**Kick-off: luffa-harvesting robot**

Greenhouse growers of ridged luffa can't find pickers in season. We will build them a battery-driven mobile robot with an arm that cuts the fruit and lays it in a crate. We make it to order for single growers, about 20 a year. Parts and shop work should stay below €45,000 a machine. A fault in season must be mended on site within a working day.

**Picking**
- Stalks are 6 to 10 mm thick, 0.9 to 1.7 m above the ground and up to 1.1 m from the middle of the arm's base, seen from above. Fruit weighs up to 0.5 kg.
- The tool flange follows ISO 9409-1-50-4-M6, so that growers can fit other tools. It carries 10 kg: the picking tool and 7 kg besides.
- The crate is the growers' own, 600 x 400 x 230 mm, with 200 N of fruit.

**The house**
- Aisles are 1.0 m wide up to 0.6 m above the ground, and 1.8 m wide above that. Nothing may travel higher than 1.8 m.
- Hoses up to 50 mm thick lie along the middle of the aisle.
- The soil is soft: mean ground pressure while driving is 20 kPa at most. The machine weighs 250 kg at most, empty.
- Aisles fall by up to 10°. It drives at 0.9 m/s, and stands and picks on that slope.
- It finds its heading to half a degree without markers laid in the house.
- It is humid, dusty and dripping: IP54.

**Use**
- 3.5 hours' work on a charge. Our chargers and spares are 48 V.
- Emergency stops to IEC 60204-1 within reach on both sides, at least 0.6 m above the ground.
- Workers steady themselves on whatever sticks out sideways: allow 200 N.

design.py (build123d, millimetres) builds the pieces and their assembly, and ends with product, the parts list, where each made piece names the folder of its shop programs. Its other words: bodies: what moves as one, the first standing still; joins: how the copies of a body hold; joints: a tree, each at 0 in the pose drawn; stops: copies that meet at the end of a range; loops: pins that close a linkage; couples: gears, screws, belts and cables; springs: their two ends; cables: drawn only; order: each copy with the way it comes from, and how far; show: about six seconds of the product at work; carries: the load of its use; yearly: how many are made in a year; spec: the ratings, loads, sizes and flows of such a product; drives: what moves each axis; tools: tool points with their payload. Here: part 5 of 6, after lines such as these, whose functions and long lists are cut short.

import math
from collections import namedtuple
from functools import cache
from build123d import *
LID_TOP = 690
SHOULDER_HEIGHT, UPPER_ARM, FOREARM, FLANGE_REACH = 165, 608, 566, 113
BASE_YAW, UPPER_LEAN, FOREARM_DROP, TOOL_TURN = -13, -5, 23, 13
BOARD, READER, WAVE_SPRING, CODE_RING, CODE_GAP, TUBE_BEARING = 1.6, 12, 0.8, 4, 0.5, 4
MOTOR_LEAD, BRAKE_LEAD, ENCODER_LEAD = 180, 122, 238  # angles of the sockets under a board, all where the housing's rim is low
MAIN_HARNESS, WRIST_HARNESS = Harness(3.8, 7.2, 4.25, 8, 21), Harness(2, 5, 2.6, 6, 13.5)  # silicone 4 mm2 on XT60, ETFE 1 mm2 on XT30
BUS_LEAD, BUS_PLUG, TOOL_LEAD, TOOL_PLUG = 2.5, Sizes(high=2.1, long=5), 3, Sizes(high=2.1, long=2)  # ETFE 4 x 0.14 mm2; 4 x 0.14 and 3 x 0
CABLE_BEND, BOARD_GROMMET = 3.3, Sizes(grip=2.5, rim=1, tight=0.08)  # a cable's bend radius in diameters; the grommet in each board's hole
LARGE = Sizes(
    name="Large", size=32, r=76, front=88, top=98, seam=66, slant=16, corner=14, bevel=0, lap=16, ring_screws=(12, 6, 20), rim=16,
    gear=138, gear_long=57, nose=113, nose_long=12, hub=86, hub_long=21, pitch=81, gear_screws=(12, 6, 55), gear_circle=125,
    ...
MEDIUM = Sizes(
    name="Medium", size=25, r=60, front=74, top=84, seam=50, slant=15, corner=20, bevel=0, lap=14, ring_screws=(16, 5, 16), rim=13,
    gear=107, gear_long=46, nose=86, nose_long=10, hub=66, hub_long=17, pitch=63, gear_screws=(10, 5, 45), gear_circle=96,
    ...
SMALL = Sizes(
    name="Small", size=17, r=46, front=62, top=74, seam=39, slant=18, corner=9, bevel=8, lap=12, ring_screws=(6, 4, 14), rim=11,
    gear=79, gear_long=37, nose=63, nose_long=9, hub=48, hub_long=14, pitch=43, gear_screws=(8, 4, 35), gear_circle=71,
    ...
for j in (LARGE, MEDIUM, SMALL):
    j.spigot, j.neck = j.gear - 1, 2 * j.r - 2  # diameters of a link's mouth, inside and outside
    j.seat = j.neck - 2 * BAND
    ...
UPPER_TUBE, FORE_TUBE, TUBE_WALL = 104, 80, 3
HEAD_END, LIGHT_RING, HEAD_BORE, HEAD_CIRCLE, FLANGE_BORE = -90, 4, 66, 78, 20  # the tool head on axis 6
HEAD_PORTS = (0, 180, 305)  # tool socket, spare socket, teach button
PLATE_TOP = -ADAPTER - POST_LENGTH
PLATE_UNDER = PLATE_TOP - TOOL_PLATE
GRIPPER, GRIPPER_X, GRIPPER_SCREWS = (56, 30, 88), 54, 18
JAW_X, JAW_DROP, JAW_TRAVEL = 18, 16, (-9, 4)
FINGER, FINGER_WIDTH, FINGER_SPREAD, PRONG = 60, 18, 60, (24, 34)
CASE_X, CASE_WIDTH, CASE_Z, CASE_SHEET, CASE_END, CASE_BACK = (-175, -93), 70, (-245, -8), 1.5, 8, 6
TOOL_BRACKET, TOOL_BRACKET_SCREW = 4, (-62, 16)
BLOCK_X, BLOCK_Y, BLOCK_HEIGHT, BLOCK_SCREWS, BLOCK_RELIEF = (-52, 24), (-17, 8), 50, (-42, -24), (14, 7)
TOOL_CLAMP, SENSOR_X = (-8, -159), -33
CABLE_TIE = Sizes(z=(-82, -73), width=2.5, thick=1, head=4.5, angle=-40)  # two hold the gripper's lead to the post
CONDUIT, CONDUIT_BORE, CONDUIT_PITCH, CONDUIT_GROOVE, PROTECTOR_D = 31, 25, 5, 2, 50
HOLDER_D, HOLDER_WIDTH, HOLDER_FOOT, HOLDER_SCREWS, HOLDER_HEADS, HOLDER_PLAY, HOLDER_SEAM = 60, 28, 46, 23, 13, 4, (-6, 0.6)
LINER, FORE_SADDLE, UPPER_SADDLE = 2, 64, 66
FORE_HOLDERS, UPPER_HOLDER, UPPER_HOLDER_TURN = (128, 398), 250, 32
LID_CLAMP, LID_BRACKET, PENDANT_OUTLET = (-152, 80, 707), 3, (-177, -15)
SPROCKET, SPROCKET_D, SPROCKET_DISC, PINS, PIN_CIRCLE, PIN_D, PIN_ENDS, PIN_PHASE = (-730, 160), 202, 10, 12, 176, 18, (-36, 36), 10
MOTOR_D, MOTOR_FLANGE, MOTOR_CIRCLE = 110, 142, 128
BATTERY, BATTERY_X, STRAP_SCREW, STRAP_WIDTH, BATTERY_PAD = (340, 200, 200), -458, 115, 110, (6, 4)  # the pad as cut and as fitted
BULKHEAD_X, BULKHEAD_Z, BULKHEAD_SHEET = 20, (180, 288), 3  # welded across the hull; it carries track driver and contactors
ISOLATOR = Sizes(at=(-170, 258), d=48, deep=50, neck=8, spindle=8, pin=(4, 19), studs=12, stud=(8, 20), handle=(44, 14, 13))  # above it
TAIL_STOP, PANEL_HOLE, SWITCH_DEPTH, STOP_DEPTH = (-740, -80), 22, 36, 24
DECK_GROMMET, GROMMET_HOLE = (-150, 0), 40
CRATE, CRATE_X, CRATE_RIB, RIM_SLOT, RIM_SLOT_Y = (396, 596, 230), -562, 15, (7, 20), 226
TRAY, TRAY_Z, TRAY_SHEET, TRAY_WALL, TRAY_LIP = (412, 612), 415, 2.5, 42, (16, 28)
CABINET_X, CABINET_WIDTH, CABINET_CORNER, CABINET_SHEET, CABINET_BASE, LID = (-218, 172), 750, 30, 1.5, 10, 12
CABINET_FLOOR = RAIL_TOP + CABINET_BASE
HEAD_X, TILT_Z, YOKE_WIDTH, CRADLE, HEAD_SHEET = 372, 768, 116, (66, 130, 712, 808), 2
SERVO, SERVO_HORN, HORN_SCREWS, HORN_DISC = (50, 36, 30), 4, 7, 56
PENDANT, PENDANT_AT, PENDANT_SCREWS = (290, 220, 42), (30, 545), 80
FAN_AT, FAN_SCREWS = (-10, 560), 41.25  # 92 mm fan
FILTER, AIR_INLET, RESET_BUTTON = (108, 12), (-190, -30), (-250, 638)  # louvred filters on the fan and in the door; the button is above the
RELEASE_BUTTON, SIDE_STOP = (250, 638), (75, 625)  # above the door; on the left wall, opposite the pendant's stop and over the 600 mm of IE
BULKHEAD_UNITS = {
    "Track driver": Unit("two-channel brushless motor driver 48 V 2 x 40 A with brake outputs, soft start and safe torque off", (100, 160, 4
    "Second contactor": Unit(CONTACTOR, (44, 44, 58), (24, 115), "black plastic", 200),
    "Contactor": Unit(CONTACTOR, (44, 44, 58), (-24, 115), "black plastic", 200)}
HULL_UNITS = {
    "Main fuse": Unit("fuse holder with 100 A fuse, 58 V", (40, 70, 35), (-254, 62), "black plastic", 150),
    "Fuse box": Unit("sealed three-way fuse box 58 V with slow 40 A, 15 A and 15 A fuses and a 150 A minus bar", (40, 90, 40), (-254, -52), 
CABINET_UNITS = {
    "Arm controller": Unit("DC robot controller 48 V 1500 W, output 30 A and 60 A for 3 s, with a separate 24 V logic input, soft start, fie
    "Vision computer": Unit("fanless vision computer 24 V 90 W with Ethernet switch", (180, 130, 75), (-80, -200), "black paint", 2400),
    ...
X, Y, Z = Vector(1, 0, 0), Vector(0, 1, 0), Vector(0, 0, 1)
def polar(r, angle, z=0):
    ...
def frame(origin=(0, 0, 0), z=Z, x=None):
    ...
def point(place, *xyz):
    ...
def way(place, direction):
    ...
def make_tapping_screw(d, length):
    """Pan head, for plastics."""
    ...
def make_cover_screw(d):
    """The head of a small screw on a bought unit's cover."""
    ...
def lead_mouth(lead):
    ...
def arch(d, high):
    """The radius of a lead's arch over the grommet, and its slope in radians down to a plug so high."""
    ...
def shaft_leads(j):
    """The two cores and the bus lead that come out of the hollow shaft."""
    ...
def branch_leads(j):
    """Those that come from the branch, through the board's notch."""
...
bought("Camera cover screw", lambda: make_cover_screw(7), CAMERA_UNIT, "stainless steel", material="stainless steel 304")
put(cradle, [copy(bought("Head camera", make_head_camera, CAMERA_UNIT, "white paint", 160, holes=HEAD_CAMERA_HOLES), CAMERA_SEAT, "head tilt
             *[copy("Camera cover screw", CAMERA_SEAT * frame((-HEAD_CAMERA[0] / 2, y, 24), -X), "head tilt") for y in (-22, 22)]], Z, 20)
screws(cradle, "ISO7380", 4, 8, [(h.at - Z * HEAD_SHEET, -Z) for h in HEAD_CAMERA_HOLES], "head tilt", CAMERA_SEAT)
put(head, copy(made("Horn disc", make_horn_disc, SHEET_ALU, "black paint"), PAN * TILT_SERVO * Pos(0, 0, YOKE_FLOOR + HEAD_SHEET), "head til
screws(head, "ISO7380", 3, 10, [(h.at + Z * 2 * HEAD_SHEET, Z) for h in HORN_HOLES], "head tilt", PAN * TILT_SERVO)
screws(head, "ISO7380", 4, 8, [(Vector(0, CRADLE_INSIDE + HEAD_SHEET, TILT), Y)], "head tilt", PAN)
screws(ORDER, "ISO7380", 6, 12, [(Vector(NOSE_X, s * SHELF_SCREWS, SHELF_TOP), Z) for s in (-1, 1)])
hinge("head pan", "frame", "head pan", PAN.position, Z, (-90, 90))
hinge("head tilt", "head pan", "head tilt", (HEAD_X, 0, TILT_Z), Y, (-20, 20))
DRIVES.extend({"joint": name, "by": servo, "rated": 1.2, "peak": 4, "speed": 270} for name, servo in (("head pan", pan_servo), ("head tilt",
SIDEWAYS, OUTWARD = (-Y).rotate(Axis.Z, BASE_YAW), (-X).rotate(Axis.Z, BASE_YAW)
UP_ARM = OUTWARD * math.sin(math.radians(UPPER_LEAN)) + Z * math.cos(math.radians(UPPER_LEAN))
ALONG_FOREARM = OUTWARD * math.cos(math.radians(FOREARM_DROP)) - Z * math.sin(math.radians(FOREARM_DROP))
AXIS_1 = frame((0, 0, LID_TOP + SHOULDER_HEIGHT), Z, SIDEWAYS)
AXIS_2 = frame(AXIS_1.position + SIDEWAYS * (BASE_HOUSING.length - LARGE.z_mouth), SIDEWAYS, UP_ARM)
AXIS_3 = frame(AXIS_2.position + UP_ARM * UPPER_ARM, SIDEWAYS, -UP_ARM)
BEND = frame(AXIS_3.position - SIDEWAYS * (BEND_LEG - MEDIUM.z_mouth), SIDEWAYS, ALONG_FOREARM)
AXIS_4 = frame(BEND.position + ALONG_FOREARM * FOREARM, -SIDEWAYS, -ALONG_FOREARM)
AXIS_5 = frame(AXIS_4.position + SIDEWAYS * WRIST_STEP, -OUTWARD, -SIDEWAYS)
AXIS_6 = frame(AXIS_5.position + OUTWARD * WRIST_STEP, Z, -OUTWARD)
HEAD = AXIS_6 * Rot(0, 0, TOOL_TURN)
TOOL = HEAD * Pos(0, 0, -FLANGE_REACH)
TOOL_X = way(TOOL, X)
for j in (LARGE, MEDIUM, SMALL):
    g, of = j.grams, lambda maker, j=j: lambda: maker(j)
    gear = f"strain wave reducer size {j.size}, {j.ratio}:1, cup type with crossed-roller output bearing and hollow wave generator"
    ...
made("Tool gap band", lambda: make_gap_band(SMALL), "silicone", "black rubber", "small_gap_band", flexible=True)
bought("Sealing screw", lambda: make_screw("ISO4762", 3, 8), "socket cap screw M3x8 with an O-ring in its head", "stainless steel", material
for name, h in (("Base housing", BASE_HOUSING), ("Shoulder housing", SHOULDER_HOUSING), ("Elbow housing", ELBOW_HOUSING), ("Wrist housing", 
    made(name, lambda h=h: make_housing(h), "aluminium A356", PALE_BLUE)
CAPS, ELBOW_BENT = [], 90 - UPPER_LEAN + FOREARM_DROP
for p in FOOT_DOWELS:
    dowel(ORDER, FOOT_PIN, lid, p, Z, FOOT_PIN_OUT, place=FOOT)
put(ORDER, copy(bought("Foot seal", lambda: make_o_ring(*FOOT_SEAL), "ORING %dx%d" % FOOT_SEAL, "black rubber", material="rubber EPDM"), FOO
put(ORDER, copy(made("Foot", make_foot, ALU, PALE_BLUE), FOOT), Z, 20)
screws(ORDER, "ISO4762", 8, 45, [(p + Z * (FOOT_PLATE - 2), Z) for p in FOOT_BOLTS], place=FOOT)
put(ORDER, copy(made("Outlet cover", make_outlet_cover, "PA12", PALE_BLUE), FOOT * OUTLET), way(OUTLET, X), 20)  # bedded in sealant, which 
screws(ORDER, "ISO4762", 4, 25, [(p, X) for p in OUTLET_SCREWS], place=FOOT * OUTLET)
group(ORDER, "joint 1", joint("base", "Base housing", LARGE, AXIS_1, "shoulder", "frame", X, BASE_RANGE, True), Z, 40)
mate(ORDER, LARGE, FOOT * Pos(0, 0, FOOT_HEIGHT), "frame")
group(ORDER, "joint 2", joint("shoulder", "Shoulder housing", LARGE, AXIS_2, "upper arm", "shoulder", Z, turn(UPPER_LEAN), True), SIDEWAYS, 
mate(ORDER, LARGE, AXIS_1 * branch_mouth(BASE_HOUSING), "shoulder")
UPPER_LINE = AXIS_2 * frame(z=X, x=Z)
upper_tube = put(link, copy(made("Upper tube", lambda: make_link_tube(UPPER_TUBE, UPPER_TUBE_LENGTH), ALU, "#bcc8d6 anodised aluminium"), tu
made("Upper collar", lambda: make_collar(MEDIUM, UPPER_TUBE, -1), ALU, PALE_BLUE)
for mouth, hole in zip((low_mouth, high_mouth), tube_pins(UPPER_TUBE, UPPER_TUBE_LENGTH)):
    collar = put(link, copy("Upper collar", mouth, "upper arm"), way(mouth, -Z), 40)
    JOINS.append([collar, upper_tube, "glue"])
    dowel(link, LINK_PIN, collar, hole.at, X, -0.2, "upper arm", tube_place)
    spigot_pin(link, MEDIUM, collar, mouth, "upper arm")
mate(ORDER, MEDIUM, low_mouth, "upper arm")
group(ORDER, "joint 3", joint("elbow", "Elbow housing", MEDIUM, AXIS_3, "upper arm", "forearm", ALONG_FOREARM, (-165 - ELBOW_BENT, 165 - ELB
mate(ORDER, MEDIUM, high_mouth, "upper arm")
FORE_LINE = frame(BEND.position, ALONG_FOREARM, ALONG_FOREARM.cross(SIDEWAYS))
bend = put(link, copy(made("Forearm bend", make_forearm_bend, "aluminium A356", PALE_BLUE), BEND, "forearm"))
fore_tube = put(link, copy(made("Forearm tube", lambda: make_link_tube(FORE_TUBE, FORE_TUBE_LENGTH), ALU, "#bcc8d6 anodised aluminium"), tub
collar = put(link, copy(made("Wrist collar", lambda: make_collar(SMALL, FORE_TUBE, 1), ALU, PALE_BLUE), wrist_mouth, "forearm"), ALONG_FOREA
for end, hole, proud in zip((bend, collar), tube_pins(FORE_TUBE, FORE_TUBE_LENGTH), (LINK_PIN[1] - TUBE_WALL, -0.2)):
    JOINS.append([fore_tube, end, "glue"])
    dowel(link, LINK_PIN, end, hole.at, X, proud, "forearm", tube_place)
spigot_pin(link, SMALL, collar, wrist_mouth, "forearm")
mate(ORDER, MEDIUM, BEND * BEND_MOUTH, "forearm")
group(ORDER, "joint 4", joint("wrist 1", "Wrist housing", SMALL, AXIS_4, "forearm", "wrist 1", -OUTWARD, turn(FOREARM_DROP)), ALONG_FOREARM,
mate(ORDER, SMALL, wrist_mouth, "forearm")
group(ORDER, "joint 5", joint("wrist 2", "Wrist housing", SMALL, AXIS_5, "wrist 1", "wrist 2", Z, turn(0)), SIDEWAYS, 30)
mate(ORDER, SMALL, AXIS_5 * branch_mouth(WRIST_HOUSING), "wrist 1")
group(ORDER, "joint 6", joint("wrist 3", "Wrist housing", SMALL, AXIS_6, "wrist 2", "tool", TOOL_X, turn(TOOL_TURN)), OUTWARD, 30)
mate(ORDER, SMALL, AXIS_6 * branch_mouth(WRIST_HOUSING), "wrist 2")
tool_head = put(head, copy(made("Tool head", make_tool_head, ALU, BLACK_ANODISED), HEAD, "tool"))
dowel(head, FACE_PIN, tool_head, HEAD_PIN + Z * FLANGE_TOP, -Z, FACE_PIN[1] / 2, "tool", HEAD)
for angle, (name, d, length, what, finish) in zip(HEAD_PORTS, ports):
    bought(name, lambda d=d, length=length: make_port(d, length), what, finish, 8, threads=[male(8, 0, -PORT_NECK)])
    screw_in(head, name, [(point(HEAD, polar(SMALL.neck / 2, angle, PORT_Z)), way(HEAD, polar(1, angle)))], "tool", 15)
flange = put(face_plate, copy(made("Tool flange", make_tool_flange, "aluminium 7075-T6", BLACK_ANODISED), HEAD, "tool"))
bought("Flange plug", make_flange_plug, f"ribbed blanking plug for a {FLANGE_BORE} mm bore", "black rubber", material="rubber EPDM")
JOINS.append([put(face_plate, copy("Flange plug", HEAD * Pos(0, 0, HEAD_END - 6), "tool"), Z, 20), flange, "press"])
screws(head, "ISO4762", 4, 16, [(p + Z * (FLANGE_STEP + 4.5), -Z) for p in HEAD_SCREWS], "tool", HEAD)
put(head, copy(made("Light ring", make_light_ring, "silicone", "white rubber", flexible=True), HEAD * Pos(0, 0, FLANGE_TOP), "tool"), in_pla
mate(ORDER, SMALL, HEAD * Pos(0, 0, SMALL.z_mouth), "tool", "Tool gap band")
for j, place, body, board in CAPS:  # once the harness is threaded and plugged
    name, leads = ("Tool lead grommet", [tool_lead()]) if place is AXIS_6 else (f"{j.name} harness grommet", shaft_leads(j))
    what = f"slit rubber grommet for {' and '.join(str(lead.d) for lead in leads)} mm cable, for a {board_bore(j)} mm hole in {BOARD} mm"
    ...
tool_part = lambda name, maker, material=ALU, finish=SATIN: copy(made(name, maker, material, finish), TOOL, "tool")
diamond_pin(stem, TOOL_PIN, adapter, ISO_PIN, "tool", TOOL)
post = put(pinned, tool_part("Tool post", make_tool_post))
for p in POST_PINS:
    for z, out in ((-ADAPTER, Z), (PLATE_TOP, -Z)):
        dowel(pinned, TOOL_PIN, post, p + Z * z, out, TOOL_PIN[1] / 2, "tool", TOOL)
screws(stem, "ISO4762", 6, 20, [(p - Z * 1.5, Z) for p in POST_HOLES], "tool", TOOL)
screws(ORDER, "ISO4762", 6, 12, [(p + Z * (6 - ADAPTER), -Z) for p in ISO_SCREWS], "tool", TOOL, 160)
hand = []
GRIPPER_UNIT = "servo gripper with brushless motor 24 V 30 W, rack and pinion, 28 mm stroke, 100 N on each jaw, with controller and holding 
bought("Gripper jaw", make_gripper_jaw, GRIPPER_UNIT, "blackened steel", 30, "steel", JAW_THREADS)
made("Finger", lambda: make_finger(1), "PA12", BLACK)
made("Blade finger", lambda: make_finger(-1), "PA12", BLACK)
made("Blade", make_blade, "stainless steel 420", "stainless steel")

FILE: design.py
made("Anvil", make_anvil, "PA12", BLACK)
made("Pad shoe", make_pad_shoe, "PA12", BLACK)
made("Grip pad", make_grip_pad, "foam", "black foam")
JAWS = [TOOL * Pos(GRIPPER_X, 0) * Rot(0, 0, a) for a in (0, 180)]
gripper = put(hand, [copy(bought("Gripper body", make_gripper_body, GRIPPER_UNIT, BLACK_ANODISED, 490, holes=GRIPPER_THREADS), TOOL, "tool"),
                     *[copy("Gripper jaw", place, f"jaw {k}") for k, place in enumerate(JAWS, 1)],
                     *[copy(bought("Gripper cover screw", lambda: make_cover_screw(4), GRIPPER_UNIT, "stainless steel", material="stainless steel 304"), TOOL * frame(p + Vector(0, -GRIPPER[1] / 2, PLATE_UNDER - 4), -Y), "tool")
                       for p in GRIPPER_HOLES]], -Z, 20)
screws(hand, "ISO7380", 5, 16, [(p + Z * PLATE_TOP, Z) for p in GRIPPER_HOLES], "tool", TOOL)
for k, (place, fork, cutter, side) in enumerate(zip(JAWS, ("Finger", "Blade finger"), ("Anvil", "Blade"), (1, -1)), 1):  # the far prongs cut, and are the upper ones at work
    finger, inward = [], way(place, -X)
    put(finger, copy(fork, place, f"jaw {k}"))
    put(finger, copy(cutter, place * insert_place(side), f"jaw {k}"), inward, 20)
    shoe, pad = (put(finger, copy(name, place * insert_place(-side), f"jaw {k}"), inward, 20) for name in ("Pad shoe", "Grip pad"))
    JOINS.append([pad, shoe, "glue"])  # self-adhesive
    bought("Tip screw", lambda: make_tapping_screw(2.9, 9.5), "TAPPING 2.9x9.5", "stainless steel")
    screw_in(finger, "Tip screw", [(point(place, p), way(place, n)) for p, n in TIP_SCREWS], f"jaw {k}", 14)
    group(hand, f"finger {k}", finger, -Z, 30)
    screws(hand, "ISO7380", 3, 12, [(h.at + X * (FINGER_WIDTH / 2 - 4), X) for h in JAW_THREADS], f"jaw {k}", place)
    JOINTS.append({"name": "grip" if k == 1 else "second jaw", "type": "slide", "on": "tool", "moves": f"jaw {k}", "at": xyz(point(place, JAW_X, 0, JAW_TOP)), "axis": xyz(way(place, X)), "range": list(JAW_TRAVEL)})
COUPLES.append({"follows": "second jaw", "drive": "grip", "ratio": 1, "between": [gripper[2], gripper[1]], "unit": True})
DRIVES.append({"joint": "grip", "by": gripper[:2], "rated": 100, "peak": 100, "speed": 50, "brake": True})  # on each jaw
STOPS.append({"joint": "grip", "at": JAW_TRAVEL[0], "between": ["Anvil-1", "Blade-1"]})
group(ORDER, "hand", hand, -Z, 20)
screws(ORDER, "ISO4762", 6, 20, [(p + Z * PLATE_UNDER, -Z) for p in POST_HOLES], "tool", TOOL)
put(ORDER, tool_part("Clamp block", make_clamp_block), -Z, 20)
screws(ORDER, "ISO7380", 5, 16, [(p + Z * PLATE_TOP, Z) for p in BLOCK_HOLES], "tool", TOOL)
bought("Distance sensor", make_distance_sensor, "ultrasonic distance sensor 24 V, M8 stud", "#e8481c plastic", 45, threads=[male(8, 0, 8)])
screw_in(ORDER, "Distance sensor", [(point(TOOL, SENSOR_X, sum(BLOCK_Y) / 2, PLATE_UNDER - BLOCK_HEIGHT), Z)], "tool", 20)
ORDER[-1]["from"] = xyz(-Z)

case, floor = [], []
put(case, tool_part("Camera back", make_camera_back))
put(case, copy(bought("Tool computer", make_tool_computer, "image computer 24 V 15 W with fan and wireless link", BLACK, 220, holes=TOOL_COMPUTER_HOLES), TOOL, "tool"), -TOOL_X, 20)
screws(case, "ISO7380", 4, 12, [(h.at + X * CASE_BACK, X) for h in TOOL_COMPUTER_HOLES], "tool", TOOL)
put(floor, tool_part("Camera floor", make_camera_floor))
put(floor, copy(bought("Depth camera", make_depth_camera, "structured-light depth camera 12 V 6 W", BLACK_ANODISED, 260, holes=DEPTH_CAMERA_HOLES), TOOL, "tool"), Z, 20)
screws(floor, "ISO7380", 4, 16, [(h.at - Z * CASE_END, -Z) for h in DEPTH_CAMERA_HOLES], "tool", TOOL)
put(floor, copy(bought("Aerial", make_aerial, "rod aerial 2.4 GHz, M6 stud", BLACK, 10, threads=[male(6, 0, CASE_END)]), TOOL * Pos(*DEPTH_CAMERA.aerial, CASE_Z[0]), "tool"), -Z, 20)
group(case, "camera floor", floor, -TOOL_X, 20)
screws(case, "ISO7380", 4, 12, [(p, X) for p in CASE_FLOOR_SCREWS], "tool", TOOL)
grommet(case, CASE_LEAD_HOLE, CASE_BACK, TOOL * frame((CASE_X[1], 0, CASE_LEAD), -X), "tool")
put(case, tool_part("Camera top", make_camera_top, finish=WHITE), Z, 20)
for name, side in (("Near camera cover", -1), ("Far camera cover", 1)):
    put(case, tool_part(name, lambda side=side: make_camera_cover(side), SHEET_ALU, WHITE), way(TOOL, Y * side), 50)
screws(case, "ISO7380", 3, 8, case_screws(), "tool", TOOL)
put(case, tool_part("Camera bracket", make_camera_bracket, SHEET_ALU), TOOL_X, 20)
screws(case, "ISO7380", 5, 10, [(p + X * TOOL_BRACKET, X) for p in CASE_MOUNTS], "tool", TOOL)
group(ORDER, "camera case", case, -TOOL_X, 60)
screws(ORDER, "ISO7380", 5, 12, [(p + Z * (PLATE_TOP + TOOL_BRACKET), Z) for p in BRACKET_HOLES], "tool", TOOL)

# ---------------------------------------------------------------- conduit holders
bought("Conduit clamp", lambda: make_conduit_holder(0), f"hinged end clamp for corrugated conduit {CONDUIT} mm", BLACK, 55, "PA6")
bought("Conduit holder", lambda: make_conduit_holder(HOLDER_PLAY), f"hinged sliding guide for corrugated conduit {CONDUIT} mm", BLACK, 55, "PA6")


def holder(name, place, body, screw=65):
    put(ORDER, copy(name, place, body), way(place, X), 20)
    screws(ORDER, "ISO4762", 5, screw, [(Vector(HOLDER_HEADS, s * HOLDER_SCREWS), X) for s in (-1, 1)], body, place)
    return place


def strapped_holder(name, tube_copy, tube, height, worm, place, body):
    what = f"worm-drive band clamp {tube} mm with saddle and rubber liner"
    bought(f"{name} clamp", lambda: make_band_clamp(tube, height, worm), what, "stainless steel", None, "stainless steel 304", saddle_holes(height), flexible=True)
    bought(f"{name} clamp liner", lambda: make_clamp_liner(tube), what, "black rubber", None, "rubber EPDM")
    clamp = put(ORDER, [copy(f"{name} clamp", place, body), copy(f"{name} clamp liner", place, body)], in_place="opened")
    JOINS.append([clamp[1], tube_copy, "clamp"])
    return holder("Conduit holder", place * Pos(height + HOLDER_FOOT, 0, 0), body)


put(ORDER, copy(made("Lid bracket", make_lid_bracket, STEEL, "black paint"), HERE), Z, 20)
screws(ORDER, "ISO7380", 5, 12, [(p + Z * LID_BRACKET, Z) for p in LID_BRACKET_SCREWS])
HOLDERS = [holder("Conduit clamp", frame(LID_CLAMP, Z, -Y), "frame", 70),
           strapped_holder("Upper", upper_tube, UPPER_TUBE, UPPER_SADDLE, 180, UPPER_LINE * Pos(0, 0, UPPER_HOLDER) * Rot(0, 0, -UPPER_HOLDER_TURN), "upper arm"),
           *[strapped_holder("Forearm", fore_tube, FORE_TUBE, FORE_SADDLE, -140, FORE_LINE * Pos(0, 0, d), "forearm") for d in FORE_HOLDERS],
           holder("Conduit clamp", TOOL * frame((TOOL_CLAMP[0], BLOCK_Y[0] - HOLDER_FOOT, TOOL_CLAMP[1]), Z, -Y), "tool")]
lock_nuts(ORDER, [(Vector(LID_CLAMP[0] + s * HOLDER_SCREWS, LID_BRACKET_Y + LID_BRACKET, LID_CLAMP[2]), Y) for s in (-1, 1)], 12)
crate = put(ORDER, copy(bought("Crate", make_crate, "Euro stacking crate 600 x 400 x 230", "#3d63a0 plastic", 2100, "PP"), Pos(CRATE_X, 0, TRAY_Z + TRAY_SHEET)), Z, 100)
JOINS.append([crate, "Tray-1", "rests"])

# ================================================================ cables
# Supply rails
#   48 V: battery, 40 Ah (some four hours at 450 W), through the 100 A fuse and the isolator to two contactors in series. Behind them lie the track driver
#         (2 x 35 A peak) and, through 40 A in the fuse box, the arm controller (30 A, 60 A peak). Tracks and arm never run together.
#         Ahead of the contactors lie the converter and the charge socket, 15 A each.
#         Every return goes to the fuse box's minus bar. No mains comes on board: the charger is a separate unit.
#   24 V 15 A: converter, always on, for vision computer, safety relay, cabinet fan, tool computer, distance sensor and the arm controller's logic input.
#         That input also feeds the pendant and, by the bus lead, the drive boards' logic and encoders: a stop loses neither program nor position.
#   12 V 5 A: converter, always on, for satellite receiver and depth camera.
#   Switched 24 V and 12 V: from the converter through two of the safety relay's instant contacts to the terminal block, for the gripper and the head servos.
#   12 V and 3.3 V on each drive board, through diodes from its 48 V or the bus lead's 24 V, for gate drivers, logic and encoders.
#   Brakes: through diodes from the board's 48 V, pulsed to 24 V, or from the bus lead's release core, which has 24 V only while the release button is held.
# Loads
#   Joint motors, brakes and encoders: each by its own short lead to its joint's drive board. The harness runs from the arm controller
#         through the foot and the hollow shafts, from board to board. The six motors take 2880 W at most, or 60 A.
#         To the elbow its cores are 4 mm2 on XT60 plugs; from there, behind 15 A on the elbow's board, 1 mm2 on XT30 plugs for the wrist's 13 A.
#         Each length's bus lead (CAN pair, logic 24 V, release) ends in a small plug of its own; the plugs pass the cable tubes one behind the other.
#         The last board feeds the tool head's two sockets through a 2 A fuse, and reads the teach button, by one thin lead. The tool socket's 120 ohm plug ends the bus, so that board's second bus socket stays empty.
#   Track motors with their brakes and encoders: one hybrid cable each to the track driver, which the vision computer commands by CAN.
#         It does so only while the arm is folded back over the crate, and brakes at 0.15 g: the arm reaches forward only at a standstill.
#   Tool computer, depth camera, distance sensor: one lead each in the outer conduit, from the vision computer's tool port. Aerial: lead from the tool computer.
#   Gripper (in the conduit) and head servos: one lead each from the terminal block, where the vision computer's data pairs join their switched supply.
#   Head camera: lead from the vision computer. Antennas: one coaxial lead each to the receiver. Fan: lead from the converter.
#   Stop buttons on tail deck, left wall and pendant: two channels each, in series, fed by the safety relay; the pendant's only pass through the arm controller's terminals.
#         At once the relay cuts the gripper, whose brake falls, and the head servos, and has arm and tracks ramp down. After 0.5 s its delayed contacts drop
#         both contactors and the track driver's enable, and the other brakes fall (stop category 1). So no drive has power.
#         It closes again only by the reset button, which lies in series with the contactors' mirror contacts.
#   Release button: lead to the arm controller. With the drives still dead it lifts the brake of the one joint that is chosen on the pendant, to free a person;
#         the board shorts that motor's windings, so that the link only creeps.
def cable(d, finish, *spots):
    """Straight runs through (body, point) corners, each rounded to over three diameters."""
    p = [Vector(q) for _, q in spots]
    run = [(b - a).normalized() for a, b in zip(p, p[1:])]
    through = [[spots[0][0], xyz(p[0]), xyz(run[0])]]
    for (body, _), corner, u, v in zip(spots[1:], p[1:], run, run[1:]):
        lead = CABLE_BEND * d * math.tan(math.radians(u.get_angle(v)) / 2)
        through += [[body, xyz(corner - u * lead), xyz(u)]] + [[body, xyz(corner + v * lead), xyz(v)]] * (lead > 0.1)
    through.append([spots[-1][0], xyz(p[-1]), xyz(run[-1])])
    CABLES.append({"d": d, "finish": finish, "through": through[:1] + [b for a, b in zip(through, through[1:]) if math.dist(a[1], b[1]) > 0.01]})


def headed(spots):
    """(body, point, direction) for each of (body, point) or (body, point, direction)."""
    p = [Vector(s[1]) for s in spots]
    slope = lambda k: ((p[k] - p[k - 1]).normalized() if k else Vector()) + ((p[k + 1] - p[k]).normalized() if k < len(p) - 1 else Vector())
    return [(s[0], p[k], Vector(s[2] if len(s) > 2 else slope(k)).normalized()) for k, s in enumerate(spots)]


def hose(d, finish, *spots):
    """A free run through the spots."""
    CABLES.append({"d": d, "finish": finish, "through": [[body, xyz(p), xyz(along)] for body, p, along in headed(spots)]})


def on(body, place, *points):
    return [(body, point(place, Vector(p))) for p in points]


def fixed(*points):
    return on("frame", HERE, *points)


def by_shaft(j, place, body, turns, leads=None):
    """Each lead from its socket on a drive board, in an arch to the grommet, and down the hollow shaft."""
    runs = []
    for lead in leads or shaft_leads(j):
        r, slope = arch(lead.d, lead.high)
        at = lambda along, z: lead.foot + polar(along, lead.angle, j.z_board + z)
        crown, low = r * (1 + math.tan(slope / 2)), BOARD + lead.high
        corners = at(lead.reach, low), at(crown + (r - low) / math.tan(slope), low), at(crown, r), at(0, r)
        runs.append(on(body, place, *corners) + on(turns, place, lead.foot + Z * j.z_web))
    return runs


def by_branch(j, place, body, start=None):
    """Each lead from a branch's axis, or from so far along it, past the motor and through the board's notch to its socket."""
    runs = []
    for lead, side in zip(branch_leads(j), (-Y / 2, Y / 2, (Z - Y) * 0.7)):
        top, aside = Z * (j.z_board + BOARD + lead.high), side * j.in_branch.pitch
        runs.append(on(body, place, *(X * x + aside for x in (start, j.climb[0]) if x), lead.foot + top, lead_mouth(lead) + top))
    return runs


def harness(h, first, second):
    """One length, from the runs at its two ends; its cores lie so that they twist least."""
    apart = lambda k: (first[0][-1][1] - second[k][0][1]).length
    for d, a, b in zip((h.core, h.core, BUS_LEAD), first, [*second[:2][::1 if apart(0) <= apart(1) else -1], second[2]]):
        cable(d, RUBBER, *a, *b)


def unit_top(name, dx=0, dy=0):
    unit, z = (HULL_UNITS[name], FLOOR_TOP) if name in HULL_UNITS else (CABINET_UNITS[name], CABINET_FLOOR)
    return Vector(unit.at[0] + dx, unit.at[1] + dy, z + unit.size[2])


def over(d, finish, start, z, *points):
    """Up from a unit's top to height z, along the points in plan, and down to the last one."""
    cable(d, finish, *fixed(start, (start.X, start.Y, z), *((*p, z) for p in points[:-1]), (points[-1].X, points[-1].Y, z), points[-1]))


RUBBER, RED = "black rubber", "red rubber"
controller = unit_top("Arm controller", 25)
harness(MAIN_HARNESS, by_shaft(LARGE, AXIS_1, "shoulder", "frame"), [fixed((x, 0, 620), (x, controller.Y, 620), controller + X * x) for k in (-0.5, 0.5, -1.3) for x in [k * MAIN_HARNESS.pitch]])
harness(MAIN_HARNESS, by_shaft(LARGE, AXIS_2, "upper arm", "shoulder"), by_branch(LARGE, AXIS_1, "shoulder"))
harness(MAIN_HARNESS, [run[::-1] for run in by_branch(LARGE, AXIS_2, "upper arm")], by_branch(MEDIUM, AXIS_3, "upper arm"))
harness(WRIST_HARNESS, by_shaft(MEDIUM, AXIS_3, "upper arm", "forearm"), by_branch(SMALL, AXIS_4, "forearm", FOREARM))
harness(WRIST_HARNESS, by_shaft(SMALL, AXIS_4, "forearm", "wrist 1"), by_branch(SMALL, AXIS_5, "wrist 1"))
harness(WRIST_HARNESS, by_shaft(SMALL, AXIS_5, "wrist 1", "wrist 2"), by_branch(SMALL, AXIS_6, "wrist 2"))
cable(TOOL_LEAD, RUBBER, *by_shaft(SMALL, AXIS_6, "wrist 2", "tool", [tool_lead()])[0], *on("tool", HEAD, (0, 0, PORT_Z), (HEAD_BORE / 2, 0, PORT_Z)))
port = lambda angle, r=HEAD_BORE / 2: polar(r, angle, PORT_Z)
cable(2, RUBBER, *on("tool", HEAD, port(HEAD_PORTS[0]) + Y * 2, port(HEAD_PORTS[0], 24) + Y * 2, (0, 12, PORT_Z), port(HEAD_PORTS[1], 24), port(HEAD_PORTS[1])))
cable(2, RUBBER, *on("tool", HEAD, port(HEAD_PORTS[0]) - Y * 2, port(HEAD_PORTS[0], 20) - Y * 2, port(HEAD_PORTS[2], 20), port(HEAD_PORTS[2])))
for j, place, body, _ in CAPS:
    cable(j.lead, RED, *on(body, place, *(polar(j.lead_circle / 2, MOTOR_LEAD, z) for z in (j.z_shield - 1, j.z_board))))
    for angle, z in ((BRAKE_LEAD, j.z_brake + 10), (ENCODER_LEAD, j.z_reader + 2)):
        cable(1.8, RUBBER, *on(body, place, polar(j.brake[0] / 2, angle, z), polar(j.cap_circle / 2, angle, z), polar(j.cap_circle / 2, angle, j.z_board)))


# hull
def unit_front(name, dy, dz=0):
    unit = BULKHEAD_UNITS[name]
    return point(BULKHEAD, unit.at[0] - dz, unit.at[1] + dy, unit.size[2])


def under(d, finish, start, x, z, *points):
    """Forward from a unit on the bulkhead to x, down to z, back under the bulkhead and on through the points."""
    cable(d, finish, *fixed(start, (x, start.Y, start.Z), (x, start.Y, z), (BULKHEAD_X - 40, start.Y, z), *points))


def across(d, finish, start, x, end):
    cable(d, finish, *fixed(start, (x, start.Y, start.Z), (x, end.Y, end.Z), end))


battery_end, terminal, (gx, gy) = BATTERY_X + BATTERY[0] / 2 + 12, FLOOR_TOP + 120, DECK_GROMMET
fuse, fuse_box = unit_top("Main fuse", 4, -22), unit_top("Fuse box")
to_fuse_box = lambda dx, dy, z: [(fuse_box.X + dx, fuse_box.Y + dy, z), fuse_box + Vector(dx, dy)]
lug = lambda side, dx, dy: point(ISOLATOR_SEAT, side * ISOLATOR.studs + dx, dy, ISOLATOR_BACK - 10)
cable(7, RED, *fixed((battery_end, 40, terminal), (fuse.X, 40, terminal), fuse))
cable(7, RUBBER, *fixed((battery_end, -40, terminal), (fuse.X, -40, terminal), (fuse.X, -40, fuse_box.Z)))
cable(7, RED, *fixed(unit_top("Main fuse", 4, 22), (fuse.X, 84, 186), (-120, -140, 186), (-30, lug(-1, 0, 0).Y, 140), (lug(-1, 0, 0).X, lug(-1, 0, 0).Y, 140), lug(-1, 0, -8)))
cable(7, RED, *fixed(unit_front("Contactor", -12), (130, 103, 264), (130, -60, 264), lug(1, 45, 0), lug(1, 8, 0)))
across(7, RED, unit_front("Contactor", 8), 106, unit_front("Second contactor", 8))
across(7, RED, unit_front("Second contactor", -12), 106, unit_front("Track driver", 70, -24))
under(7, RUBBER, unit_front("Track driver", 10, -24), 95, 160, *to_fuse_box(12, 22, 165))
under(6, RED, unit_front("Second contactor", -12, -12), 104, 150, (-150, -80, 145), *to_fuse_box(10, -38, 160))
under(5, RED, unit_front("Contactor", -4, 10), 114, 140, (-150, -55, 130), (-200, -72, 180), *to_fuse_box(10, -24, 180))
for s, dy in ((-1, -55), (1, 50)):
    under(9, RUBBER, unit_front("Track driver", dy, -36), 99, 122, (-100, s * 160, 122), (-640, s * 160, 145), (-646, s * 100, 160), (SPROCKET[0] + MOTOR_D / 2 - 3, s * 100, SPROCKET[1]))
under(6, RUBBER, point(CHARGE_SEAT, 0, 0, -SWITCH_DEPTH), 60, 165, (-150, -130, 215), *to_fuse_box(-8, -20, 215))
arm_feed, relay = unit_top("Arm controller", -125, -50), unit_top("Safety relay")
cable(10, RUBBER, *fixed(*to_fuse_box(12, -8, 230)[::-1], (gx, gy - 9, 230), (gx, gy - 9, 600), (arm_feed.X, arm_feed.Y, 600), arm_feed))
converter = lambda dy: unit_top("Converter", 0, dy)
cable(6, RUBBER, *fixed(*to_fuse_box(12, 36, 255)[::-1], (gx - 9, gy + 5, 255), (gx - 9, gy + 5, 420), (-100, 15, 440), (125, 15, 440), converter(15)))
computer = lambda dx, dy=40: unit_top("Vision computer", dx, dy)
under(5, RUBBER, unit_front("Track driver", 30, -20), 90, 170, (gx + 9, gy + 5, 220), (gx + 9, gy + 5, 470), (-125, -160, 470), computer(-45))
cable(4, RUBBER, *fixed(point(tail_deck(*TAIL_STOP), 9.5, 0, 6 - STOP_DEPTH), (-680, -80, 256), (-640, -135, 262), (-230, -135, 262), (gx, gy + 12, 262), (gx, gy + 12, 500), (-100, -30, 500), (0, -20, 500), (0, -300, 500), (relay.X - 12, relay.Y, 500), relay - X * 12))
for start, x, (dx, dy), z, end in ((unit_front("Contactor", 18, 14), 124, (11, -3), 485, relay + Y * 14), (unit_front("Second contactor", 13, -16), 98, (-11, -4), 515, relay + Vector(-12, 14)),
                                   (unit_front("Track driver", -15, -20), 88, (0, 3), 530, relay + Vector(12, -4))):
    under(4, RUBBER, start, x, 172, (gx + dx, gy + dy, 240), (gx + dx, gy + dy, z), (-10, -10, z), (-10, -290, z), (end.X, end.Y, z), end)

# cabinet
receiver = lambda dx, dy: unit_top("Satellite receiver", dx, dy)
over(5, RUBBER, converter(-20), 455, (110, -110), computer(60, 50))
over(4, RUBBER, converter(-40), 420, receiver(15, 35))
over(6, RUBBER, converter(-55), 470, (135, -258), (64, -262), relay + Vector(24, 10))
over(4, RUBBER, converter(32), 570, unit_top("Arm controller", 125, -60))
terminal_block = lambda dx, dy: unit_top("Terminal block", dx, dy)
over(5, RED, relay - X * 27, 470, terminal_block(18, 0))
over(4, "blue rubber", computer(45, -50), 440, terminal_block(5, 8))
over(5, "blue rubber", computer(30, 50), 575, (-20, -100), (-20, 100), unit_top("Arm controller", 0, -40))
over(4, RUBBER, unit_top("Arm controller", 45, -60), 585, (20, -250), relay - Y * 14)
over(4, "blue rubber", receiver(-20, 10), 440, computer(70, 10))
over(3, RUBBER, computer(80, -55), 460, relay - Vector(12, 14))
cable(4, RUBBER, *fixed(point(RESET_SEAT, 0, 0, -SWITCH_DEPTH), (relay.X, *RESET_BUTTON), (relay.X, relay.Y, RESET_BUTTON[1]), relay))
release = unit_top("Arm controller", 85, 40)

cable(4, RUBBER, *fixed(point(RELEASE_SEAT, 0, 0, -SWITCH_DEPTH), (release.X, *RELEASE_BUTTON), (release.X, release.Y, RELEASE_BUTTON[1]), release))
cable(4, RUBBER, *fixed(point(SIDE_STOP_SEAT, 0, 0, -STOP_DEPTH), (SIDE_STOP[0], 325, SIDE_STOP[1]), (28, 310, 606), (28, -250, 606), (relay.X + 24, relay.Y - 10, 560), relay + Vector(24, -10)))
cable(3, RUBBER, *fixed(converter(50), (125, 50, 600), (140, 362, 590), (FAN_AT[0] + 46, 362, 590)))

# outside: pendant, antennas, head
(lx, ly), (tail_hole, _), (nose_hole, _), (near_hole, _) = PENDANT_OUTLET, *WALL_GROMMETS
hose(9, RUBBER, ("frame", unit_top("Arm controller", -100, -20), Z), *fixed((-125, 120, 615), (-140, 30, 622)), ("frame", (lx, ly, 672), Z), ("frame", (lx, ly, 693), Z),
     ("frame", (-176, -48, 724), -Y), *fixed((-168, -150, 699), (-160, -290, 697), (-178, -372, 700), (-186, -396, 650), (-172, -392, 520), (-190, -400, 420), (-150, -408, 378), (-20, -412, 325), (40, -405, 340)),
     ("frame", (70, -396, PENDANT_AT[1] - PENDANT[1] / 2), Z))
hose(5, RUBBER, ("frame", point(ANTENNAS[0], -46, 0, 104), -Z), *fixed((-282, -725, 760), (-250, -660, 735), (-222, -560, 700), (-185, -450, 640)), ("frame", near_hole - Y * 14, Y), ("frame", near_hole + Y * 14, Y),
     *fixed((-158, -310, 568), (-135, -250, 545), (-50, -232, 520), (50, -225, 460)), ("frame", receiver(0, -20), -Z))
hose(8, RUBBER, ("frame", point(ANTENNAS[1], -46, 0, 104), -Z), *fixed((-280, 700, 735), (-245, 560, 700), (-235, 300, 697), (-232, 100, 697), (-245, -20, 712), (-275, -80, 690), (-295, -105, 580), (-290, -118, 440)),
     ("frame", tail_hole - X * 22, X), ("frame", tail_hole + X * 8, X), *fixed((-185, -122, 420), (-130, -125, 450), (20, -140, 450)), ("frame", receiver(0, 20), -Z))
spare = [(255 + 38 * math.cos(a) + 3 * k / 4, -30 + 60 * math.sin(a) + k, SHELF_TOP + 5 + 1.5 * k + 5 * (k % 2)) for k in range(19) for a in [math.radians(-90 + 60 * k)]]
hose(5, RUBBER, ("frame", computer(50, -20), Z), *fixed((0, -200, 550), (110, -132, 628)), ("frame", nose_hole + Vector(-14, -4), X), ("frame", nose_hole + Vector(14, -4), X), *fixed((226, -124, 652), (235, -112, 692), *spare),
     ("frame", (345, -95, 750)), ("head tilt", (HEAD_X + 14, -100, 800)), ("head tilt", (HEAD_X, -HEAD_CAMERA[1] / 2, CRADLE[3] + 18), Y))
cable(3, RUBBER, *fixed(terminal_block(5, -8), (-35, -330, 560), (10, -235, 625), (120, nose_hole.Y + 5, nose_hole.Z), (225, nose_hole.Y + 5, nose_hole.Z), (225, -100, 712), (290, 10, 708), point(PAN, 14 - SERVO[0], 10, 13)))
# From servo to servo the lead lies in an open loop behind the yoke, which pays out as the head pans
hose(3, RUBBER, ("frame", point(PAN, 14 - SERVO[0], -8, 20), -X), ("head pan", point(PAN, -58, 14, 42), (0, 1, 2)), ("head pan", point(PAN, -56, 21, 68), Z),
     ("head pan", point(PAN, -56, -2, 91), -Y), ("head pan", point(PAN, -55, -25, 81), (0, -3, -2)), ("head pan", point(PAN * TILT_SERVO, 14 - SERVO[0], 0, 12), X))


# The conduit is one length. Its corrugations are drawn where it rides on a link, and it is smooth where it flexes across a joint
def through(place, body, sign=1, span=8):
    return [(body, point(place, 0, 0, sign * z), way(place, Z * sign)) for z in (-span, span)]


upper = lambda *points: on("upper arm", frame(AXIS_2.position, SIDEWAYS, UP_ARM), *points)
fore = lambda *points: on("forearm", frame(BEND.position, -SIDEWAYS, ALONG_FOREARM), *points)
PROTECTOR = FORE_LINE * frame((80, 6, 528), (-0.45, 0, 1))
STRETCHES = {  # each with the end clamps that grip it, and the free points to the next. In the guides it only slides
    "Lid": ([*through(HOLDERS[0], "frame", 1, HOLDER_WIDTH / 2), ("frame", (-150, 42, 759), -Y), *fixed((-147, -15, 742), (-148, -80, 728), (-153, -145, 731), (-160, -205, 743), (-163, -252, 768))],
            ["Conduit clamp-1"], []),  # it stays under the shoulder's sweep at z = 779
    "Upper arm": ([*upper((-78, 90, 114), (-10, 88, 125), (95, 82, 118)), *through(HOLDERS[1], "upper arm"), *upper((318, 4, 84), (366, -58, 46), (425, -80, -20), (455, -79, -58))], [],
                  upper((524, -90, -228), (612, -69, -312))),  # a loop of slack behind the elbow
    "Forearm": ([*fore((-36, 61, 148), (62, 94, 32)), *through(HOLDERS[2], "forearm"), *fore((262, 104, 0)), *through(HOLDERS[3], "forearm"), *through(PROTECTOR, "forearm", 1, HOLDER_WIDTH / 2),
                 ("forearm", point(PROTECTOR, 0, 0, 40))], [], on("wrist 2", TOOL, (78, 120, 130), (25, 116, 60))),
    "Tool": ([*on("tool", TOOL, (-18, 66, -8), (-40, 14, -55), (-30, -42, -98)), *through(HOLDERS[4], "tool", -1, HOLDER_WIDTH / 2)], ["Conduit clamp-2"], [])}
conduit, bundle = headed([spot for fast, _, free in STRETCHES.values() for spot in fast + free]), []
for name, (fast, clamps, free) in STRETCHES.items():
    body, run = fast[0][0], [spot[1:] for spot in conduit[:len(fast)]]
    bought(f"{name} conduit", lambda run=run: make_conduit(run), f"corrugated polyurethane conduit {CONDUIT} mm, the stretch on the {name.lower()}", BLACK, None, "TPU")
    stretch = put(ORDER, copy(f"{name} conduit", HERE, body), in_place="threaded")
    JOINS.extend([stretch, clamp, "clamp"] for clamp in clamps)
    flexing, conduit = conduit[len(fast) - 1:len(fast + free) + 1], conduit[len(fast + free):]
    bundle += [(body, plane.origin, plane.z_dir) for plane in stations(run, 30)] + flexing[1:-1]
    if conduit:
        hose(CONDUIT - 1, BLACK, *flexing)
bought("Conduit protector", make_conduit_protector, f"two-piece protector clamp for corrugated conduit {CONDUIT} mm", BLACK, 25, "PA6")
JOINS.append([put(ORDER, copy("Conduit protector", PROTECTOR, "forearm"), along="Forearm conduit-1"), "Forearm conduit-1", "clamp"])


def conduit_lead(k, finish, start, *spots):
    """One of the tool's four leads: from its terminal across the cabinet, through its own bore in the lid's grommet, along the conduit and on through the spots."""
    dx, dy, d = TOOL_LEADS[k]
    run, across = headed(bundle), [X]
    for _, _, along in run:
        across.append((across[-1] - along * across[-1].dot(along)).normalized())
    twist = across[-1].get_signed_angle(TOOL_X, -Z) / (len(run) - 1)  # of the four, from point to point
    inside = [(body, p + (u * dx + along.cross(u) * dy).rotate(Axis((0, 0, 0), along), twist * n), along) for n, ((body, p, along), u) in enumerate(zip(run, across[1:]))]
    below = Vector(LID_CLAMP[0] + dx, LID_CLAMP[1] + dy, LID_TOP - LID - 4)
    hose(d, finish, ("frame", start, Z), *fixed(start + Vector(-20, 20, 100 - 3 * dy), (-186 + dx, -110, 555 - dy), (-180 + dx, 10, 590 - dy)), ("frame", below, Z), *inside, *spots)


tool = lambda *points: on("tool", TOOL, *points)
into_case = lambda dy, dz: [("tool", point(TOOL, CASE_X[1] + dx, dy, CASE_LEAD + dz), way(TOOL, -X)) for dx in (6, -12)]
conduit_lead(0, "yellow rubber", computer(-75, -10), *tool((-30, -68, -208), (-66, -66, -192), (-72, -66, -150), (-48, -72, -120), (-30, -72, -84), (-48, -42, -50)), *into_case(-3.5, 2), *tool((-124, -4, -58)),
     ("tool", point(TOOL, CASE_ROOM[1] - 14, -4, TOOL_COMPUTER.z + TOOL_COMPUTER.size[2] / 2), -Z))
conduit_lead(1, RUBBER, computer(-75, 15), *tool((-22, -54, -206), (-58, -46, -212), (-80, -42, -172), (-76, -40, -110), (-62, -22, -62)), *into_case(4, -2), *tool((-140, 12, -66), (-152, 14, -110)),
     ("tool", point(TOOL, DEPTH_CAMERA.x - 6, 14, CASE_Z[0] + CASE_END + DEPTH_CAMERA.size[2]), -Z))
COUPLER = TOOL * frame((46, -42, -114), (-0.7, 0.6, 0.4))
bought("Lead coupler", make_lead_coupler, "sealed four-pin plug and socket in the gripper's lead", "#2b3a8f plastic", 6, "PA6")
put(ORDER, copy("Lead coupler", COUPLER, "tool"), way(TOOL, -Y), 60)
conduit_lead(2, RUBBER, terminal_block(-15, 8), *tool((18, -58, -204), (52, -58, -190), (72, -62, -150)), *through(COUPLER, "tool", 1, 10),
     *[("tool", point(TOOL, TIED_LEAD + Z * z), Z) for z in CABLE_TIE.z], *tool((32, -8, -48), (66, 0, -60), (98, 0, -92), (112, 0, -128)),
     ("tool", point(TOOL, GRIPPER_X + GRIPPER[0] / 2 + 8, 0, PLATE_UNDER - 12), way(TOOL, -X)))
bought("Cable tie", make_cable_tie, f"cable tie {CABLE_TIE.width} x 160", BLACK, None, "PA6", flexible=True)
JOINS.extend([put(ORDER, copy("Cable tie", TOOL * Pos(0, 0, z), "tool"), in_place="tied"), post, "tie"] for z in CABLE_TIE.z)
aerial = Vector(*DEPTH_CAMERA.aerial, CASE_Z[0] + CASE_END)
cable(2, RUBBER, *tool(aerial, (aerial.X, aerial.Y, TOOL_COMPUTER.z - 20), (CASE_ROOM[1] - TOOL_COMPUTER.size[0], -22, TOOL_COMPUTER.z - 20)))
conduit_lead(3, "#7cc242 plastic", computer(-55, 15), *tool((6, -88, -194), (24, -104, -170), (8, -102, -130), (-22, -88, -90), (-56, -62, -100), (-66, -46, -160)),
     ("tool", point(TOOL, SENSOR_X - 6, sum(BLOCK_Y) / 2, PLATE_UNDER - BLOCK_HEIGHT - 14), way(TOOL, X)))

level = lambda shoulder, elbow: {"shoulder": shoulder, "elbow": elbow, "wrist 1": 90 + shoulder + elbow}  # the tool stays level, and the fruit hangs from it
SHOW = [
    {"move": {"right track": 180, "left track": 180, "head pan": 60, "head tilt": -15, "grip": JAW_TRAVEL[1]}, "seconds": 1},
    {"move": {"base": 70, **level(-14, -6), "wrist 2": 15, "wrist 3": 90 - TOOL_TURN}, "seconds": 1.4},
    {"move": level(8, -33), "seconds": 0.7},
    {"move": {"grip": JAW_TRAVEL[0]}, "seconds": 0.4},
    {"move": level(-25, 8), "seconds": 0.7},
    {"move": {"base": 0, **level(12, 42), "wrist 2": 0, "head pan": 0, "head tilt": 0}, "seconds": 1.5},
    {"move": {"grip": JAW_TRAVEL[1]}, "seconds": 0.4}]

def copies(name):
    piece = MAKERS[name]()
    return [place * piece for place in PLACES[name]]


if __name__ == "__main__":
    assembly = Compound(children=[
        *copies("Hull tub"),  # Hull tub
        *copies("Clinch stud"),  # Clinch stud
        *copies("Clinch nut"),  # Clinch nut
        *copies("Mount doubler"),  # Mount doubler
        *copies("Motor doubler"),  # Motor doubler
        *copies("Battery stop"),  # Battery stop
        *copies("Bulkhead"),  # Bulkhead
        *copies("Hull tail"),  # Hull tail
        *copies("Hull nose"),  # Hull nose
        *copies("Clinch standoff"),  # Clinch standoff
        *copies("Drain valve"),  # Drain valve
        *copies("Stop button"),  # Stop button
        *copies("Panel nut"),  # Panel nut
        *copies("Charge socket"),  # Charge socket
        *copies("Isolator"),  # Isolator
        *copies("Isolator handle"),  # Isolator handle
        *copies("Button screw M4x12"),  # Button screw M4x12
        *copies("Gearmotor"),  # Gearmotor
        *copies("Gearmotor shaft"),  # Gearmotor shaft
        *copies("Cap screw M6x20"),  # Cap screw M6x20
        *copies("Sprocket"),  # Sprocket
        *copies("Sprocket hub"),  # Sprocket hub
        *copies("Side plate"),  # Side plate
        *copies("Frame spacer"),  # Frame spacer
        *copies("Pivot screw M8x16"),  # Pivot screw M8x16
        *copies("Track roller"),  # Track roller
        *copies("Trailing arm"),  # Trailing arm
        *copies("Pivot bush"),  # Pivot bush
        *copies("Wheel bearing outer"),  # Wheel bearing outer
        *copies("Wheel bearing inner"),  # Wheel bearing inner
        *copies("Arm spacer"),  # Arm spacer
        *copies("Shock body"),  # Shock body
        *copies("Shock rod"),  # Shock rod
        *copies("Shock spring"),  # Shock spring
        *copies("Axle sleeve"),  # Axle sleeve
        *copies("Leading arm"),  # Leading arm
        *copies("Far idler fork"),  # Far idler fork
        *copies("Fork spacer"),  # Fork spacer
        *copies("Jack nut"),  # Jack nut
        *copies("Fork bar"),  # Fork bar
        *copies("Hexagon bolt M8x80"),  # Hexagon bolt M8x80
        *copies("Hexagon bolt M8x16"),  # Hexagon bolt M8x16
        *copies("Idler fork"),  # Idler fork
        *copies("Mount sleeve"),  # Mount sleeve
        *copies("Cap screw M8x16"),  # Cap screw M8x16
        *copies("Road wheel"),  # Road wheel
        *copies("Wheel bush"),  # Wheel bush
        *copies("Axle washer"),  # Axle washer
        *copies("Axle"),  # Axle
        *copies("Nut washer"),  # Nut washer
        *copies("Lock nut"),  # Lock nut
        *copies("Small wheel"),  # Small wheel
        *copies("Track"),  # Track
        *copies("Hull standoff"),  # Hull standoff
        *copies("Cap screw M10x25"),  # Cap screw M10x25
        *copies("Cap screw M10x80"),  # Cap screw M10x80
        *copies("Shaft washer"),  # Shaft washer
        *copies("Button screw M8x16"),  # Button screw M8x16
        *copies("Hub cover"),  # Hub cover
        *copies("Cap screw M8x35"),  # Cap screw M8x35
        *copies("Main fuse"),  # Main fuse
        *copies("Lock nut M5"),  # Lock nut M5
        *copies("Fuse box"),  # Fuse box
        *copies("Track driver"),  # Track driver
        *copies("Second contactor"),  # Second contactor
        *copies("Contactor"),  # Contactor
        *copies("Nose hatch seal"),  # Nose hatch seal
        *copies("Nose hatch"),  # Nose hatch
        *copies("Button screw M5x8"),  # Button screw M5x8
        *copies("Deck"),  # Deck
        *copies("Grommet 40x4"),  # Grommet 40x4
        *copies("Rail"),  # Rail
        *copies("Slot nut"),  # Slot nut
        *copies("End cap"),  # End cap
        *copies("Button screw M6x12"),  # Button screw M6x12
        *copies("Button screw M5x10"),  # Button screw M5x10
        *copies("Cable boot"),  # Cable boot
        *copies("Battery"),  # Battery
        *copies("Battery strap"),  # Battery strap
        *copies("Battery pad"),  # Battery pad
        *copies("Hatch seal"),  # Hatch seal
        *copies("Hatch"),  # Hatch
        *copies("Tray riser"),  # Tray riser
        *copies("Button screw M6x10"),  # Button screw M6x10
        *copies("Cabinet base"),  # Cabinet base
        *copies("Cabinet post"),  # Cabinet post
        *copies("Button screw M8x30"),  # Button screw M8x30
        *copies("Cleat"),  # Cleat
        *copies("Button screw M5x20"),  # Button screw M5x20
        *copies("Grommet 40x10"),  # Grommet 40x10
        *copies("Washer"),  # Washer
        *copies("Arm controller"),  # Arm controller
        *copies("Cap screw M5x10"),  # Cap screw M5x10
        *copies("Vision computer"),  # Vision computer
        *copies("Satellite receiver"),  # Satellite receiver
        *copies("Converter"),  # Converter
        *copies("Safety relay"),  # Safety relay
        *copies("Terminal block"),  # Terminal block
        *copies("Cabinet wall"),  # Cabinet wall
        *copies("Grommet 24x1.5 for 8"),  # Grommet 24x1.5 for 8
        *copies("Grommet 24x1.5 for 5 and 3"),  # Grommet 24x1.5 for 5 and 3
        *copies("Grommet 24x1.5 for 5"),  # Grommet 24x1.5 for 5
        *copies("Cabinet fan"),  # Cabinet fan
        *copies("Air filter"),  # Air filter
        *copies("Button screw M4x20"),  # Button screw M4x20
        *copies("Reset button"),  # Reset button
        *copies("Release button"),  # Release button
        *copies("Beam spacer"),  # Beam spacer
        *copies("Low beam"),  # Low beam
        *copies("Antenna beam"),  # Antenna beam
        *copies("Antenna mount"),  # Antenna mount
        *copies("Cap screw M6x16"),  # Cap screw M6x16
        *copies("Antenna"),  # Antenna
        *copies("Cap screw M6x30"),  # Cap screw M6x30
        *copies("Wall tie"),  # Wall tie
        *copies("Button screw M6x20"),  # Button screw M6x20
        *copies("Button screw M6x16"),  # Button screw M6x16
        *copies("Nose beam"),  # Nose beam
        *copies("Nose leg"),  # Nose leg
        *copies("Button screw M8x40"),  # Button screw M8x40
        *copies("Pendant pin"),  # Pendant pin
        *copies("Pendant buffer"),  # Pendant buffer
        *copies("Pendant"),  # Pendant
        *copies("Pendant screen"),  # Pendant screen
        *copies("Pendant stop collar"),  # Pendant stop collar
        *copies("Pendant stop"),  # Pendant stop
        *copies("Pendant key"),  # Pendant key
        *copies("Cabinet lid"),  # Cabinet lid
        *copies("Lid seal"),  # Lid seal
        *copies("Countersunk screw M5x20"),  # Countersunk screw M5x20
        *copies("Button screw M4x8"),  # Button screw M4x8
        *copies("Countersunk screw M8x30"),  # Countersunk screw M8x30
        *copies("Edge strip"),  # Edge strip
        *copies("Grommet 25x12 for 7 and 6 and 6 and 5"),  # Grommet 25x12 for 7 and 6 and 6 and 5
        *copies("Grommet 20x12 for 9"),  # Grommet 20x12 for 9
        *copies("Door seal"),  # Door seal
        *copies("Door"),  # Door
        *copies("Tray"),  # Tray
        *copies("Head shelf"),  # Head shelf
        *copies("Servo"),  # Servo
        *copies("Servo horn"),  # Servo horn
        *copies("Cap screw M3x10"),  # Cap screw M3x10
        *copies("Head yoke"),  # Head yoke
        *copies("Button screw M3x8"),  # Button screw M3x8
        *copies("Tilt pin"),  # Tilt pin
        *copies("Head cradle"),  # Head cradle
        *copies("Head camera"),  # Head camera
        *copies("Camera cover screw"),  # Camera cover screw
        *copies("Horn disc"),  # Horn disc
        *copies("Button screw M3x10"),  # Button screw M3x10
        *copies("Dowel 8x16"),  # Dowel 8x16
        *copies("Foot seal"),  # Foot seal
        *copies("Foot"),  # Foot
        *copies("Cap screw M8x45"),  # Cap screw M8x45
        *copies("Outlet cover"),  # Outlet cover
        *copies("Cap screw M4x25"),  # Cap screw M4x25
        *copies("Base housing"),  # Base housing
        *copies("Large stator"),  # Large stator
        *copies("Large rotor shaft"),  # Large rotor shaft
        *copies("Large rotor"),  # Large rotor
        *copies("Large bearing inner"),  # Large bearing inner
        *copies("Large bearing outer"),  # Large bearing outer
        *copies("Large end shield"),  # Large end shield
        *copies("Large snap ring"),  # Large snap ring
        *copies("Large wave spring"),  # Large wave spring
        *copies("Cap screw M5x16"),  # Cap screw M5x16
        *copies("Large roller outer ring"),  # Large roller outer ring
        *copies("Large circular spline"),  # Large circular spline
        *copies("Large roller inner ring"),  # Large roller inner ring
        *copies("Large flexspline"),  # Large flexspline
        *copies("Large wave generator"),  # Large wave generator
        *copies("Gear screw M6x55"),  # Gear screw M6x55
        *copies("Large lip seal"),  # Large lip seal
        *copies("Large output flange"),  # Large output flange
        *copies("Large cable tube"),  # Large cable tube
        *copies("Diamond pin 4x10"),  # Diamond pin 4x10
        *copies("Dowel 4x10"),  # Dowel 4x10
        *copies("Gear screw M10x25"),  # Gear screw M10x25
        *copies("Large gap seal"),  # Large gap seal
        *copies("Large wear ring"),  # Large wear ring
        *copies("Dowel 5x12"),  # Dowel 5x12
        *copies("Large brake"),  # Large brake
        *copies("Large brake disc"),  # Large brake disc
        *copies("Large motor encoder ring"),  # Large motor encoder ring
        *copies("Large output encoder ring"),  # Large output encoder ring
        *copies("Large encoder reader"),  # Large encoder reader
        *copies("Large tube bearing outer"),  # Large tube bearing outer
        *copies("Large tube bearing inner"),  # Large tube bearing inner
        *copies("Cap screw M3x40"),  # Cap screw M3x40
        *copies("Hex spacer M3x40"),  # Hex spacer M3x40
        *copies("Large drive board"),  # Large drive board
        *copies("Hex spacer M3x15"),  # Hex spacer M3x15
        *copies("Countersunk screw M6x20"),  # Countersunk screw M6x20
        *copies("Large gap band"),  # Large gap band
        *copies("Shoulder housing"),  # Shoulder housing
        *copies("Upper tube"),  # Upper tube
        *copies("Upper collar"),  # Upper collar
        *copies("Countersunk screw M5x16"),  # Countersunk screw M5x16
        *copies("Medium gap band"),  # Medium gap band
        *copies("Elbow housing"),  # Elbow housing
        *copies("Medium stator"),  # Medium stator
        *copies("Medium rotor shaft"),  # Medium rotor shaft
        *copies("Medium rotor"),  # Medium rotor
        *copies("Medium bearing inner"),  # Medium bearing inner
        *copies("Medium bearing outer"),  # Medium bearing outer
        *copies("Medium end shield"),  # Medium end shield
        *copies("Medium snap ring"),  # Medium snap ring
        *copies("Medium wave spring"),  # Medium wave spring
        *copies("Cap screw M4x16"),  # Cap screw M4x16
        *copies("Medium roller outer ring"),  # Medium roller outer ring
        *copies("Medium circular spline"),  # Medium circular spline
        *copies("Medium roller inner ring"),  # Medium roller inner ring
        *copies("Medium flexspline"),  # Medium flexspline
        *copies("Medium wave generator"),  # Medium wave generator
        *copies("Gear screw M5x45"),  # Gear screw M5x45
        *copies("Medium lip seal"),  # Medium lip seal
        *copies("Medium output flange"),  # Medium output flange
        *copies("Medium cable tube"),  # Medium cable tube
        *copies("Gear screw M8x20"),  # Gear screw M8x20
        *copies("Medium gap seal"),  # Medium gap seal
        *copies("Medium wear ring"),  # Medium wear ring
        *copies("Medium brake"),  # Medium brake
        *copies("Medium brake disc"),  # Medium brake disc
        *copies("Medium motor encoder ring"),  # Medium motor encoder ring
        *copies("Medium output encoder ring"),  # Medium output encoder ring
        *copies("Medium encoder reader"),  # Medium encoder reader
        *copies("Medium tube bearing outer"),  # Medium tube bearing outer
        *copies("Medium tube bearing inner"),  # Medium tube bearing inner
        *copies("Cap screw M3x35"),  # Cap screw M3x35
        *copies("Hex spacer M3x35"),  # Hex spacer M3x35
        *copies("Medium drive board"),  # Medium drive board
        *copies("Hex spacer M3x12"),  # Hex spacer M3x12
        *copies("Forearm bend"),  # Forearm bend
        *copies("Forearm tube"),  # Forearm tube
        *copies("Wrist collar"),  # Wrist collar
        *copies("Wrist housing"),  # Wrist housing
        *copies("Small stator"),  # Small stator
        *copies("Small rotor shaft"),  # Small rotor shaft
        *copies("Small rotor"),  # Small rotor
        *copies("Small bearing inner"),  # Small bearing inner
        *copies("Small bearing outer"),  # Small bearing outer
        *copies("Small end shield"),  # Small end shield
        *copies("Small snap ring"),  # Small snap ring
        *copies("Small wave spring"),  # Small wave spring
        *copies("Cap screw M3x16"),  # Cap screw M3x16
        *copies("Small roller outer ring"),  # Small roller outer ring
        *copies("Small circular spline"),  # Small circular spline
        *copies("Small roller inner ring"),  # Small roller inner ring
        *copies("Small flexspline"),  # Small flexspline
        *copies("Small wave generator"),  # Small wave generator
        *copies("Gear screw M4x35"),  # Gear screw M4x35
        *copies("Small lip seal"),  # Small lip seal
        *copies("Small output flange"),  # Small output flange
        *copies("Small cable tube"),  # Small cable tube
        *copies("Gear screw M5x16"),  # Gear screw M5x16
        *copies("Small gap seal"),  # Small gap seal
